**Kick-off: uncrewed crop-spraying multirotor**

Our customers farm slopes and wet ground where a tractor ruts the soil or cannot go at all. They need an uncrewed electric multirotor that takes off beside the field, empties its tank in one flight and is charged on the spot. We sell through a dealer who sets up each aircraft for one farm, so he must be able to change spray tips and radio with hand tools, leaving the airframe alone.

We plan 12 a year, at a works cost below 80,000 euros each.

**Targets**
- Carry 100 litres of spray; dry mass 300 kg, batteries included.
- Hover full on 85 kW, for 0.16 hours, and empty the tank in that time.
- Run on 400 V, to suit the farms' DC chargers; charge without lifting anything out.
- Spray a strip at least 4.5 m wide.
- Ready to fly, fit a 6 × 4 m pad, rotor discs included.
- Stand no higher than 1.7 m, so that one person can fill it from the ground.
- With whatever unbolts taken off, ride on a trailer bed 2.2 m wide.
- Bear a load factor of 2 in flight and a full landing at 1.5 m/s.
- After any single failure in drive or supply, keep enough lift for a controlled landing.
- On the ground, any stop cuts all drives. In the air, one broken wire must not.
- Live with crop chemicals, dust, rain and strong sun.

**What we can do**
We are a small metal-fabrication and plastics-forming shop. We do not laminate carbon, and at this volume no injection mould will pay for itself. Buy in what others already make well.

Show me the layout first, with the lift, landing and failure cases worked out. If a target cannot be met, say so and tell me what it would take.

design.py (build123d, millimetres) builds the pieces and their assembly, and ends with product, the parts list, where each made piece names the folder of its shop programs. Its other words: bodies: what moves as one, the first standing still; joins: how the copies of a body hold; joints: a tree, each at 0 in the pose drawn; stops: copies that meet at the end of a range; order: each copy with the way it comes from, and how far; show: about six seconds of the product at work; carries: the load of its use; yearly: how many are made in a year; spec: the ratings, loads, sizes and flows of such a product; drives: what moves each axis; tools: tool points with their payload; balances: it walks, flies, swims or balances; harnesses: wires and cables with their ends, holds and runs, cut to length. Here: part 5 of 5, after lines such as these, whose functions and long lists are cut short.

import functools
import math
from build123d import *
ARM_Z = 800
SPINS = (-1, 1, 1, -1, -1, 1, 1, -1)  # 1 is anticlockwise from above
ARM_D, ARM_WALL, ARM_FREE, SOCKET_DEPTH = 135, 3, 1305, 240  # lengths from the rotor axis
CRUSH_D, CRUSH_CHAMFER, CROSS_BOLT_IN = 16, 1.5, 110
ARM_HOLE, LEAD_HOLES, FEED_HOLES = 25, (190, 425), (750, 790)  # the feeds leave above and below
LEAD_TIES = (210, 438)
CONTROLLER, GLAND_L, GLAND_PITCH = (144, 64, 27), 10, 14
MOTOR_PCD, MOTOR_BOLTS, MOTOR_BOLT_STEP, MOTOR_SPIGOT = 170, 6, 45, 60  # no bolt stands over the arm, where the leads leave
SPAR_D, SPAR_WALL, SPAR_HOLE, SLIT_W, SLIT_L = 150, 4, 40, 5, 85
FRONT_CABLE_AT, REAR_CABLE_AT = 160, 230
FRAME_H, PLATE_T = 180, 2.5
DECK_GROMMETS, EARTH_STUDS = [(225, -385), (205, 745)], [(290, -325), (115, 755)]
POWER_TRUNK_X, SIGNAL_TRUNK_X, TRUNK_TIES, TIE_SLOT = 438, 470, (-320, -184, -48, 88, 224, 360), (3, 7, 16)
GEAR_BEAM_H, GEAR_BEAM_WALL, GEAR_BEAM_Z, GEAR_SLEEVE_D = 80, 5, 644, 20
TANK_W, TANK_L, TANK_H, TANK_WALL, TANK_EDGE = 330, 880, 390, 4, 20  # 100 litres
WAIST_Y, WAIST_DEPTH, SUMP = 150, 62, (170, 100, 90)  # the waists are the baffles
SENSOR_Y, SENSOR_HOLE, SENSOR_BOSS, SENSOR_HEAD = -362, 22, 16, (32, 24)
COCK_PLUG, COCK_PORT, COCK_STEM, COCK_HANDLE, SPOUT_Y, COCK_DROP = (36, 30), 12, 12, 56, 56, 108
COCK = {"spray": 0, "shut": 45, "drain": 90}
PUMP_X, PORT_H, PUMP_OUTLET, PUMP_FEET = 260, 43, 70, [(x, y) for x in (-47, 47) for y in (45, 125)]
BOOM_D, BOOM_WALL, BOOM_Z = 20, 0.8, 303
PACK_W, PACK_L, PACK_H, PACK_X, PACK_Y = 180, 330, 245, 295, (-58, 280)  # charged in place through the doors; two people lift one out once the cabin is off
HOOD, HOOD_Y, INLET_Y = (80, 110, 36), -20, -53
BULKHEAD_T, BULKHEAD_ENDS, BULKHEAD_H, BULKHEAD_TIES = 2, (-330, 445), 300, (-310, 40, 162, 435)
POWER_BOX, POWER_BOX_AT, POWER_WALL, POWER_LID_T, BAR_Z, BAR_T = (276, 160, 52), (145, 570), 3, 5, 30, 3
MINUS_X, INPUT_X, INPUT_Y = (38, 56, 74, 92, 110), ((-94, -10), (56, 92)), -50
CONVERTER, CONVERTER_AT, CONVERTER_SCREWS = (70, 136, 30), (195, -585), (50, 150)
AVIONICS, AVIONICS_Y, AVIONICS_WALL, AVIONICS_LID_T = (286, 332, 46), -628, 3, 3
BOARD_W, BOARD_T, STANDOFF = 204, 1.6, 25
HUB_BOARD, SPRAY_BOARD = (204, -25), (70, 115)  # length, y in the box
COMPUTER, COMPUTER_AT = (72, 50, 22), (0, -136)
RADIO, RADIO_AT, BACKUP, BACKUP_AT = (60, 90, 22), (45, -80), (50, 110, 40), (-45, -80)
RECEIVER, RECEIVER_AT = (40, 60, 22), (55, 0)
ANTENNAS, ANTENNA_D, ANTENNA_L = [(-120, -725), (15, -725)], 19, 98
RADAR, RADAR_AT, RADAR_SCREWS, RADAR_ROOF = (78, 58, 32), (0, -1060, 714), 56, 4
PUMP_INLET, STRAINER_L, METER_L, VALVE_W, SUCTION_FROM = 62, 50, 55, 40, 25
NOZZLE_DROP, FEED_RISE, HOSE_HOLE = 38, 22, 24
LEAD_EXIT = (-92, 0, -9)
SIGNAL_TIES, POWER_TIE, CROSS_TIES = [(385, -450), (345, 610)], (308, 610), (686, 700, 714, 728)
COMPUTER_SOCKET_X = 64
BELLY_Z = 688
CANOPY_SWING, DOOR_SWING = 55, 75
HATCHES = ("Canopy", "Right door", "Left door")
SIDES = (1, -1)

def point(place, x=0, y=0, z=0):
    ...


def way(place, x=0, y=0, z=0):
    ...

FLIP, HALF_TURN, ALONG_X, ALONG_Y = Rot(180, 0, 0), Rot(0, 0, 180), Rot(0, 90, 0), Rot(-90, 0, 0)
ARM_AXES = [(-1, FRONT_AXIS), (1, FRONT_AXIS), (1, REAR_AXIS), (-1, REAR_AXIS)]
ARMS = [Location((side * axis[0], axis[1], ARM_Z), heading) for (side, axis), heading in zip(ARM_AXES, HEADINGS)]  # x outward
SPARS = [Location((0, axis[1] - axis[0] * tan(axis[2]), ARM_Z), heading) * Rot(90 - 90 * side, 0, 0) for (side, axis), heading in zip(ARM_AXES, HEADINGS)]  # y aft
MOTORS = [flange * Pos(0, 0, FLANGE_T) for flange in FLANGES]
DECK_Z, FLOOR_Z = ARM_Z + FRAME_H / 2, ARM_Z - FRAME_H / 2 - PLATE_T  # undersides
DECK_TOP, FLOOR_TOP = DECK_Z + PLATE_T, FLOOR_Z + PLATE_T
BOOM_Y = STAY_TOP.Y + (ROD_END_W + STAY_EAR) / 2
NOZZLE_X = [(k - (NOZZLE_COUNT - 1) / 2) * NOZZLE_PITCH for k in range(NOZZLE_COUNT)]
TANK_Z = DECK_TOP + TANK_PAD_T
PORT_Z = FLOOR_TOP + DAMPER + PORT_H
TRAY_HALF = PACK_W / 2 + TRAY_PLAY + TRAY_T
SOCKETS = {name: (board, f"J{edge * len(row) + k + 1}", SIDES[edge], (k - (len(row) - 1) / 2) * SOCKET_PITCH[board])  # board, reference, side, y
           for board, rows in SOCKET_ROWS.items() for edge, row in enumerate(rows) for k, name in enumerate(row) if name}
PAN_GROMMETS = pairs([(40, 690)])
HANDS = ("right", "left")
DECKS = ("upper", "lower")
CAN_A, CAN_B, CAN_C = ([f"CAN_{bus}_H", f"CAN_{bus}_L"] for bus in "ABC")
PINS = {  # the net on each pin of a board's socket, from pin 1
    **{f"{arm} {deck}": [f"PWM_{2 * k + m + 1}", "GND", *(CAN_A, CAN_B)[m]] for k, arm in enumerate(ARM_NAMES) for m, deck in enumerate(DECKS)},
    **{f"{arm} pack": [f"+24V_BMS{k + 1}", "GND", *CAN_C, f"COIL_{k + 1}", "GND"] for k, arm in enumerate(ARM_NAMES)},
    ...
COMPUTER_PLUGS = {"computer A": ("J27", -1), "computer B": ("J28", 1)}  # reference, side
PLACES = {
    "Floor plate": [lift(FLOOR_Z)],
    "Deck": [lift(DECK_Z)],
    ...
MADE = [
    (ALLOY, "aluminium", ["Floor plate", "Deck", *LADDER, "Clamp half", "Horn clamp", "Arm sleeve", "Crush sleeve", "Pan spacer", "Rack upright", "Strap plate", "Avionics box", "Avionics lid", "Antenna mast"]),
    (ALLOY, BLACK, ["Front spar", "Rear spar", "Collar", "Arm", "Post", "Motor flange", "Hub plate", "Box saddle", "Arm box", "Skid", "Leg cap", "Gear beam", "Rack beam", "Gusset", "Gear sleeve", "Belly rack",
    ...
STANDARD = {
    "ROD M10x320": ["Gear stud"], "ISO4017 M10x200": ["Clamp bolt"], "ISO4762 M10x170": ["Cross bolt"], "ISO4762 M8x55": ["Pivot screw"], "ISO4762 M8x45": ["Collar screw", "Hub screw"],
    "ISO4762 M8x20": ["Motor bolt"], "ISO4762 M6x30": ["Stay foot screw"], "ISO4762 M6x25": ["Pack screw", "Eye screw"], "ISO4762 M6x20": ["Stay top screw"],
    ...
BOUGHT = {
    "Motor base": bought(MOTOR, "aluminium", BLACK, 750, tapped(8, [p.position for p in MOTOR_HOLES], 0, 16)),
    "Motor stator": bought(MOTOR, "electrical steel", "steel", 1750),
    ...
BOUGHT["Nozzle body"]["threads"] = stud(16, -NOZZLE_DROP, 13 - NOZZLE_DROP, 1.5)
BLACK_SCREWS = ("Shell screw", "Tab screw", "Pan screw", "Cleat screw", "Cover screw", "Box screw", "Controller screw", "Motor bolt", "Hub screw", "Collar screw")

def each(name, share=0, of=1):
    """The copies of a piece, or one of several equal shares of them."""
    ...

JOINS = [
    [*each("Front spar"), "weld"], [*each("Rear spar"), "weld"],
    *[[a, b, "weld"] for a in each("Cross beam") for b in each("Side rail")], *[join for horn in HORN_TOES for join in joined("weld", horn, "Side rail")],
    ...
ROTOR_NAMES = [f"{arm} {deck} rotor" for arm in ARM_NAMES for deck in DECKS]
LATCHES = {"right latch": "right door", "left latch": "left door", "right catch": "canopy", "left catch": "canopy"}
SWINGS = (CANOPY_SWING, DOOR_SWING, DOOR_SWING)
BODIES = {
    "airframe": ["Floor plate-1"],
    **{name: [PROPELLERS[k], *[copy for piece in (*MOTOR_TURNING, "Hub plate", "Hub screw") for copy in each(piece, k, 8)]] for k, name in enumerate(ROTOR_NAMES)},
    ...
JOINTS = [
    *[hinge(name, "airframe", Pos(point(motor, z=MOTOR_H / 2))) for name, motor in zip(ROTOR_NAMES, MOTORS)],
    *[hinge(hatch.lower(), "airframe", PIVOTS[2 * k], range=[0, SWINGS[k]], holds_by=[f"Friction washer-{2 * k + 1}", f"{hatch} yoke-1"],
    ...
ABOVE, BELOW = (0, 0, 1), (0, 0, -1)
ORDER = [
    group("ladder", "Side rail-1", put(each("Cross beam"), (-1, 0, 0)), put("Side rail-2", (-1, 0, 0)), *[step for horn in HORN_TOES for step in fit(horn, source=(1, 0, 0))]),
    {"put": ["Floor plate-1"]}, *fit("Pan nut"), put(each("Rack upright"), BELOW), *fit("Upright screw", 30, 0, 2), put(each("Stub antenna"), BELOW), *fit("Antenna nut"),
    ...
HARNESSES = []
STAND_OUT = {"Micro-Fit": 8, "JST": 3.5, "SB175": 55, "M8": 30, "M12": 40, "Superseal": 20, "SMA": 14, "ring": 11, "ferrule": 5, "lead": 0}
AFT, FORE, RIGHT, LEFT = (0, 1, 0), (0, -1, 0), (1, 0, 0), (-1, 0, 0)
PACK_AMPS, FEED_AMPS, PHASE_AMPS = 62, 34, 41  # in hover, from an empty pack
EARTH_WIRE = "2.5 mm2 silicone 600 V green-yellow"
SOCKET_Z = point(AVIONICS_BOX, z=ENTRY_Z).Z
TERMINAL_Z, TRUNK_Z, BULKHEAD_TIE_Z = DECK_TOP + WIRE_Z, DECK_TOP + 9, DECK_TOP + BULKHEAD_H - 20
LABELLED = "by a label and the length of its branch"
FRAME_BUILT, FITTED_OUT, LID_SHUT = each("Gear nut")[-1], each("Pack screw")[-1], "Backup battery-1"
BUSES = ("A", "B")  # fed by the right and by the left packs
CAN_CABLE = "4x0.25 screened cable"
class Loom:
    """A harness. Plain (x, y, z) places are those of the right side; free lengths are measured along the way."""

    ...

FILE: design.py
def arm_branch(loom, k, start, *via):
    """Through a spar and its arm to both controllers, each with a supply pair, an earth wire and a signal cable."""
    arm, side = ARMS[k], ARM_AXES[k][0]
    grommet = SPARS[k] * Pos((FRONT_CABLE_AT, REAR_CABLE_AT)[k // 2], 0, 0)
    fork = loom.hold("arm fork", point(arm, -FEED_HOLES[1] - 100), way(arm, 1))
    inside = [point(arm, -x, side * 32, -30) for x in (ARM_FREE + CROSS_BOLT_IN, ARM_FREE - 140)]
    loom.run(start, *via, point(grommet, 0, SPAR_D / 2 + 25), point(grommet, 0, SPAR_D / 2 - 10), point(grommet, 55, 15), *inside, fork, cover="orange braid")
    stud, gather = loom.here((*EARTH_STUDS[k // 2], DECK_TOP)), loom.stations[start][0]
    toward = Vector(gather.X - stud.X, gather.Y - stud.Y).normalized()
    loom.run(loom.end("earth", "Deck-1", "ring M5", (stud.X, stud.Y, PLATE_T), tuple(toward), ABOVE), gather - toward * 24 + (0, 0, 17), start)
    for m, (deck, turn, hole) in enumerate(zip(DECKS, (Pos(), FLIP), FEED_HOLES)):
        controller, face = f"Motor controller-{2 * k + m + 1}", -CONTROLLER[0] / 2
        loom.end(deck, controller, "ferrule", (face - GLAND_L, GLAND_PITCH / 2, CONTROLLER[2] / 2), LEFT, FORE, pitch=GLAND_PITCH)
        loom.end(f"{deck} signal", controller, "M8 4", (face, -1.5 * GLAND_PITCH, CONTROLLER[2] / 2), LEFT, keyed=LABELLED)
        for end, y, cover in ((deck, 3, "sleeve"), (f"{deck} signal", -6, None)):
            loom.run(fork, point(arm * turn, -hole - 28, y, 32), point(arm * turn, -hole, y, ARM_D / 2 - 1), end, cover=cover)
        loom.wire("PE", "earth.1", f"{deck}.3", EARTH_WIRE, 0)


def front_loom(n):
    """The power trunk along one edge of the deck, which runs on unbroken into the front arm."""
    hand, side = HANDS[n], SIDES[n]
    loom, (x, y) = Loom(f"front {hand} arm", FRAME_BUILT, side), DECK_GROMMETS[0]
    gather = loom.hold("gather", (285, 688, TERMINAL_Z), RIGHT)
    first, last = loom.trunk(POWER_TRUNK_X, TRUNK_TIES[::-1], FORE)
    loom.run(gather, (322, 665, 915), loom.hold("box tie", (*POWER_TIE, TRUNK_Z), FORE, tie="Deck-1"), cover="orange braid")
    loom.run("box tie", (352, 525, 915), (430, 452, 905), first, cover="orange braid")
    loom.end("converter", f"Converter-{n + 1}", "ferrule", (0, CONVERTER[1] / 2, 14), AFT, RIGHT, pitch=10, after=FITTED_OUT)
    loom.run(last, (405, -370, 900), (300, -425, 900), (215, -465, 903), "converter", cover="orange sleeve")
    loom.feeder(n, 2, "converter", gather, 0.7)

    fork, hub = loom.hold("deck fork", (x, y, DECK_TOP + 15), BELOW), loom.hold("hub fork", (232, -540, 950), (0.3, 1, 0.1))
    loom.run(last, (410, -385, 920), (335, -400, 950), (x + 35, y - 5, 962), fork, cover="orange braid")
    loom.run(hub, (x + 15, -470, 957), (x + 3, y - 25, 950), fork)
    arm_branch(loom, 1 - n, fork, (x - 5, y - 10, 845))
    for box, deck in enumerate(DECKS):
        loom.feeder(box, 2 + 2 * side, deck, gather, FEED_AMPS)
        loom.run(loom.socket(f"front {hand} {deck}"), hub)
        loom.cable(CAN_CABLE, f"front {hand} {deck}", f"{deck} signal")


def rear_looms(n):
    """The signal trunk along one edge of the deck, and the rear arm's harness that plugs onto it."""
    hand, side = HANDS[n], SIDES[n]
    trunk, arm = Loom(f"{hand} signal trunk", FRAME_BUILT, side), Loom(f"rear {hand} arm", FRAME_BUILT, side)
    x, y = DECK_GROMMETS[1]
    switch, section, sockets = ("stop button", "key switch")[n], f"{hand} spray section", [f"rear {hand} {deck}" for deck in DECKS]
    trunk.hold("hub fork", (322, -525, 920), (0.8, 1, -0.25))
    for name in (*sockets, switch, *["rear GNSS"] * n):
        trunk.run(trunk.socket(name), (225, trunk.stations[name][0].Y + 8, 935), "hub fork")
    trunk.run(trunk.socket(section), (200, -535, 932), (268, -562, 930), "hub fork")
    first, last = trunk.trunk(SIGNAL_TRUNK_X, TRUNK_TIES, AFT)
    front, rear = (trunk.hold(name, (*at, TRUNK_Z), AFT, tie="Deck-1") for name, at in zip(("front tie", "rear tie"), SIGNAL_TIES))
    trunk.run("hub fork", front, cover="braid")
    trunk.run(front, first, cover="braid")
    trunk.run(last, (445, 460, 905), (375, 540, 915), rear, cover="braid")
    trunk.run(rear, trunk.hold("tail fork", (355, 695, 925), (0, 1, 0.4)), cover="braid")

    fork, gather = arm.hold("deck fork", (x - 4, y - 4, DECK_TOP + 15), BELOW), arm.hold("gather", (260, 695, 955), RIGHT)
    arm.run(gather, (292, 705, 982), (255, 722, 1008), (208, 736, 965), fork, cover="orange braid")
    arm_branch(arm, 2 + n, fork, (x - 4, y - 6, DECK_Z - 20), (x - 10, y - 75, ARM_Z))
    for m, (deck, socket) in enumerate(zip(DECKS, sockets)):
        plug = trunk.inline(f"{deck} plug", arm, "M8 4", (x + 76, y + 14 * m + 3, 958))
        trunk.run("tail fork", plug)
        trunk.cable(CAN_CABLE, socket, plug)
        arm.run(plug, fork)
        arm.cable(CAN_CABLE, socket, f"{deck} signal", start=plug)
        arm.feeder(1 - m, 2 - side, deck, gather, FEED_AMPS)

    trunk.end("switch", f"{switch.capitalize()}-1", "ferrule", (0, 0, -45), BELOW, AFT, pitch=9)
    trunk.run("tail fork", (310, 775, 930), (200, 805, 925), (140, 815, 865), "switch")
    trunk.cable("2x0.5 cable", switch, "switch", 0.6)
    trunk.end("pump", f"Pump-{n + 1}", "Superseal 2", (0, 0, PORT_H + 40), ABOVE, RIGHT)
    between = sum(PACK_Y) / 2
    trunk.run("tie 3", (460, 30, 920), (440, between - 20, 922), (408, between, 910), trunk.hold("pump tape", (368, between, DECK_TOP + 4), LEFT, by="tape", on="Deck-1"))
    trunk.run("pump tape", (305, between - 2, 887), (266, 45, 862), "pump", cover="spiral")
    trunk.cable("2x0.75 cable", section, "pump", 2.5, (1, 5))
    trunk.end("valve", f"Section valve-{n + 1}", "M8 3", (-45, side * 16, 0), (0, side, 0), keyed=LABELLED)
    trunk.end("meter", f"Flow meter-{n + 1}", "M8 4", (0, side * 19, METER_L / 2), (0, side, 0), keyed=LABELLED)
    pan_x, pan_y = PAN_GROMMETS[0]
    trunk.hold("pan fork", (pan_x, pan_y, BELLY_Z + 25), BELOW)
    trunk.run("tail fork", (315, y + 5, 928), (x + 35, y + 10, 922), (x + 6, y + 8, DECK_Z), (x - 15, y + 10, 830), (90, 710, 780), "pan fork", cover="braid")
    trunk.run("pan fork", (pan_x - 3, pan_y, BELLY_Z - 5), "valve", slack=40)
    trunk.run("pan fork", (pan_x + 3, pan_y, BELLY_Z - 5), (100, pan_y - 10, GEAR_BEAM_Z), "meter", slack=15)
    trunk.cable("2x0.5 cable", section, "valve", 0.35, (2, 6))
    trunk.cable("3x0.25 cable", section, "meter", pins=(3, 4, 7))
    if n:
        trunk.end("receiver", "Satellite antenna-2", "M8 4", (-19, 0, 0), BELOW)
        trunk.run("tail fork", (305, 778, 938), (200, 782, 945), (70, 770, 945), "receiver")
        trunk.cable(CAN_CABLE, "rear GNSS", "receiver", 0.2)


def battery_looms(n):
    hand, side = HANDS[n], SIDES[n]
    power, signal = (Loom(f"{hand} battery {kind}", FITTED_OUT, side) for kind in ("cables", "monitors"))
    wall = PACK_X - TRAY_HALF
    for loom, stations, gaps in ((signal, BULKHEAD_TIES[:2], (6, 4)), (power, BULKHEAD_TIES[2:], (9, 12))):
        ties = [loom.hold(name, (wall + gap, y, BULKHEAD_TIE_Z), AFT, tie=f"Bulkhead-{n + 1}") for name, y, gap in zip(("front tie", "rear tie"), stations, gaps)]
        loom.run(*ties, cover="orange braid" if loom is power else None)
    signal.run(signal.hold("hub fork", (205, -505, 995), (0, 1, 1)), (wall + 4, -390, 1135), "front tie", cover="braid")
    power.run("rear tie", (wall, 480, 1130), power.hold("box fork", (POWER_BOX_AT[0], 468, 1040), BELOW))
    for m, end in enumerate(("front", "rear")):
        pack, height = f"Battery pack-{2 * n + m + 1}", PACK_H + HOOD[2] / 2
        signal.run(signal.socket(f"{end} {hand} pack"), "hub fork")
        signal.run(f"{end} tie", *[(235, 95, 1150)] * m, signal.end(end, pack, "M12 8", (-side * 24, HOOD_Y - HOOD[1] / 2, height), FORE), slack=5)
        signal.cable("6x0.25 screened cable", f"{end} {hand} pack", end, 0.15)
        power.run(power.end(end, pack, "SB175", (-side * 10, HOOD_Y + HOOD[1] / 2, height), AFT, RIGHT), ((250, 102, 1182), (250, 402, 1170))[m], f"{end} tie", slack=12 * m)
        for pin, (net, colour, bar) in enumerate(((f"+400V_{BUSES[n]}{m + 1}", "red", ("Plus", "Short plus")[m]), (f"0V_{BUSES[n]}{m + 1}", "black", ("Minus", "Narrow minus")[m]))):
            seal, gate = power.lug(f"{end} {colour}", f"{bar} bar-{n + 1}", (INPUT_X[pin][m], INPUT_Y, BAR_T), FORE, f"Inlet seal-{n + 1}")
            power.run("box fork", Vector(gate.X, 455, 962), Vector(gate.X, 470, TERMINAL_Z + 5), seal, into=True)
            power.wire(net, f"{end}.{pin + 1}", f"{end} {colour}.1", f"25 mm2 silicone 600 V {colour}", PACK_AMPS)


def motor_leads(m):
    """The upper motor's leads pass through the arm; the lower one's are tied in the duct under it."""
    loom = Loom(f"{ROTOR_NAMES[m]} phases", f"Motor bolt-{MOTOR_BOLTS * (m + 1)}")
    tube = ARMS[m // 2] * (Pos(), FLIP)[m % 2]
    loom.end("controller", f"Motor controller-{m + 1}", "ferrule", (CONTROLLER[0] / 2 + GLAND_L, 0, CONTROLLER[2] / 2), RIGHT, AFT, pitch=GLAND_PITCH)
    loom.end("motor", f"Motor base-{m + 1}", "lead", (LEAD_EXIT[0], 0, LEAD_EXIT[2]), LEFT, AFT, pitch=7)
    if m % 2:
        ties = [loom.hold(f"tie {k + 1}", point(tube, -x, 0, ARM_D / 2 + 13), way(tube, 1), tie=f"Tie mount-{m + k}") for k, x in enumerate(LEAD_TIES)]
        loom.run("controller", ties[1], cover="braid")
        loom.run(ties[1], ties[0], cover="braid")
        loom.run(ties[0], "motor", cover="braid")
    else:
        (out, into), top = LEAD_HOLES, ARM_D / 2
        loom.run("controller", *[point(tube, -x, 0, z) for x, z in ((into + 18, top + 28), (into, top - 2), (into - 40, top - 42), (out + 40, top - 42), (out, top - 2), (out - 16, top + 28))], "motor", cover="braid")
    for pin, phase in enumerate("UVW", 1):
        loom.wire(f"{phase}{m + 1}", f"controller.{pin}", f"motor.{pin}", "6 mm2 silicone 600 V black", PHASE_AMPS)
    loom.wire("PE", "controller.4", "motor.4", EARTH_WIRE, 0)


def lead(socket, cable, unit, by, at, out, *via, amps=0.2, tape=None, **more):
    """A unit that has a socket to itself. A tape (copy, place, direction) holds its cable behind the first point."""
    loom = Loom(socket, FITTED_OUT, SOCKETS[socket][2])
    start = loom.socket(socket)
    loom.end("unit", unit, by, at, out, **more)
    if tape:
        loom.run(socket, via[0], loom.hold("tape", *tape[1:], by="tape", on=tape[0]))
        start, via = "tape", via[1:]
    loom.run(start, *via, "unit")
    loom.cable(cable, socket, "unit", amps)


def wire_colour(net):
    return "black" if net == "GND" else "red" if net[0] == "+" else {"_H": "yellow", "_L": "green"}.get(net[-2:], "white")


def hub_links():
    loom = Loom("spray link", FITTED_OUT, -1)
    loom.run(loom.socket("spray link"), (129, AVIONICS_Y + 88, SOCKET_Z), loom.socket("hub link"), cover="twisted")
    for pin, (here, there) in enumerate(zip(PINS["spray link"], PINS["hub link"]), 1):
        if here:
            loom.wire(here if here == there else f"{here}>{there}", f"spray link.{pin}", f"hub link.{pin}", f"{'AWG24' if here in CAN_C else 'AWG20'} {wire_colour(here)}", 0.05 if here in CAN_C else 3)
    for name, (reference, side) in COMPUTER_PLUGS.items():
        loom, edge = Loom(name, "Flight computer-1", side), point(PLACES["Hub board"][0], side * COMPUTER_SOCKET_X, -HUB_BOARD[0] / 2 - STAND_OUT["JST"], BOARD_T + 2)
        loom.plan["ends"]["hub"], loom.stations["hub"] = {"board": "Hub board-1", "ref": reference, "out": list(FORE), "keyed": LABELLED, "after": "Board screw-1"}, (edge, Vector(FORE))
        loom.end("computer", "Flight computer-1", "JST GH 12", (side * COMPUTER[0] / 2, -13, COMPUTER[2] / 2), (side, 0, 0), AFT, keyed=LABELLED)
        loom.run("hub", "computer", cover="twisted")
        for pin, net in enumerate(PINS[name], 1):
            loom.wire(net, f"hub.{pin}", f"computer.{pin}", f"AWG28 {wire_colour(net)}", 0.6 if pin < 3 else 0.05)


for n, hand in enumerate(HANDS):
    front_loom(n)
    rear_looms(n)
    battery_looms(n)
    lead(f"{hand} converter", "4x0.75 cable", f"Converter-{n + 1}", "lead", (0, -CONVERTER[1] / 2, 14), FORE, (184, -700, 922), amps=4, row=RIGHT, pitch=3)
    lead(f"{hand} lamp", "2x0.5 cable", f"Position lamp-{n + 1}", "Superseal 2", (0, 0, -14), BELOW, (200, -655 - 30 * n, 965), (230, -590, 1010), amps=0.05)
for m in range(len(MOTORS)):
    motor_leads(m)

lead("front GNSS", CAN_CABLE, "Satellite antenna-1", "M8 4", (19, 0, 0), BELOW, (184, -778, 943), (160, -820, 945), (115, -824, 950))
lead("radar", CAN_CABLE, "Radar-1", "M8 4", (0, 0, RADAR[2]), ABOVE, (184, -756, 918), (120, -900, 885), (25, -1025, 845), tape=("Deck-1", (170, -816, DECK_TOP + 3), (-0.3, -1, 0)))
lead("level sensor", "3x0.25 cable", "Level sensor-1", "M8 3", (0, -SENSOR_HEAD[0] / 2, SENSOR_HEAD[1] / 2), FORE, (168, -490, 975), (10, -450, 1295),
     tape=("Tank-1", (70, -TANK_L / 2 - 3, 1140), (-0.4, 0, 1)))
lead("radio", "6x0.25 cable", "Radio-1", "M8 6", (RADIO[0] / 2, 0, RADIO[2] / 2), RIGHT, (173, -701, 964), (150, -704, 988), amps=0.6, after=LID_SHUT)
lead("stop receiver", "4x0.25 cable", "Stop receiver-1", "M8 4", (RECEIVER[0] / 2, -15, RECEIVER[2] / 2), RIGHT, (170, -673, 958), (148, -652, 978), amps=0.6, keyed=LABELLED, after=LID_SHUT)
lead("backup battery", "3x0.5 cable", "Backup battery-1", "M8 3", (-BACKUP[0] / 2, -20, BACKUP[2] / 2), LEFT, (170, -742, 962), (148, -734, 986), amps=2, after=LID_SHUT)
hub_links()
for n, (x, y) in enumerate(ANTENNAS):
    coax = Loom(f"antenna lead {n + 1}", FITTED_OUT)
    coax.end("radio", "Radio-1", "SMA", (16 * n + 4, -RADIO[1] / 2, RADIO[2] - 7), FORE)
    coax.end("antenna", f"Stub antenna-{n + 1}", "SMA", (0, 0, 14), ABOVE)
    coax.run("radio", (36 + 14 * n, -815, 950), (16 + 22 * n, -850, 890), (0.7 * x, y - 45, 800), "antenna")
    coax.plan["cables"].append({"kind": "coax", "d": 2.5, "from": "radio", "to": "antenna"})


def spin_up(turns, seconds):
    return {"move": {name: 360 * turns * spin for name, spin in zip(ROTOR_NAMES, SPINS)}, "seconds": seconds, "steady": True}


# With a full tank it weighs 441 kg and hovers at 2,260 rpm: 46.5 N m on each upper rotor and 35.5 N m on the lower one in its wake.
# At 3,000 rpm and 81 N m the rotors lift 1.76 times that weight, and 1.45 times without one pack.
LIMIT_LOAD = 1080  # newtons at each motor: a load factor of 2
LANDING_LOAD = 4900  # newtons of the liquid in a landing at 1.5 m/s
product = {
    "name": "Crop-spraying eVTOL with eight coaxial rotors",
    "yearly": 12,
    "pieces": {
        **{name: {"folder": name.lower().replace(" ", "_"), "material": material, "finish": finish} for material, finish, names in MADE for name in names},
        **{name: {"bought": size, **({"finish": "blackened steel"} if name in BLACK_SCREWS else {})} for size, names in STANDARD.items() for name in names},
        **BOUGHT,
    },
    "bodies": BODIES,
    "joins": JOINS,
    "joints": JOINTS,
    "stops": [{"joint": hatch.lower(), "at": 0, "between": [f"{hatch}-1", f"{hatch} seal-1"]} for hatch in HATCHES]
    + [{"joint": hatch.lower(), "at": swing, "between": [f"{hatch} yoke-1", f"{hatch} bracket-1"]} for hatch, swing in zip(HATCHES, SWINGS)],
    "drives": [{"joint": name, "by": [f"Motor base-{k + 1}", f"Motor bell-{k + 1}"], "rated": 60, "peak": 85, "speed": 3000 * 6} for k, name in enumerate(ROTOR_NAMES)],
    "tools": [{"on": "Tank-1", "at": [0, 0, TANK_Z + TANK_H / 2], "payload_kg": 100}],
    "balances": True,
    "carries": [{"on": ["Tank-1"], "newtons": 981}],
    "harnesses": HARNESSES,
    "order": ORDER,
    "show": [
        {"move": {name: 90 for name in LATCHES}, "seconds": 0.3},
        {"move": {"canopy": CANOPY_SWING, "right door": DOOR_SWING, "left door": DOOR_SWING}, "seconds": 1},
        {"move": {hatch.lower(): 0 for hatch in HATCHES}, "seconds": 1},
        {"move": {name: 0 for name in LATCHES}, "seconds": 0.3},
        spin_up(0.5, 1),
        spin_up(3, 2.2),
    ],
    "spec": {
        "grams": 300000,
        "size": [None, None, 1535],
        "volts": 400,
        "watts": 85000,
        "run_hours": 0.16,
        "flows": [{"of": "water", "in": [0, 0, TANK_Z - SUMP[2] - 10], "out": out, "open": {"cock": COCK[setting]}, "shut": {"cock": COCK["shut"]}, "bore": 5}
                  for setting, out in [*[("spray", [x, BOOM_Y, BOOM_Z - NOZZLE_DROP + 5]) for x in (NOZZLE_X[0], NOZZLE_X[-1])], ("drain", [0, SPOUT_Y, PORT_Z - COCK_DROP + 5])]],
        "loads": [{"on": base, "newtons": LIMIT_LOAD, "way": [0, 0, 1]} for base in each("Motor base")] + [{"on": "Tank-1", "newtons": LANDING_LOAD, "way": [0, 0, -1]}],
    },
}
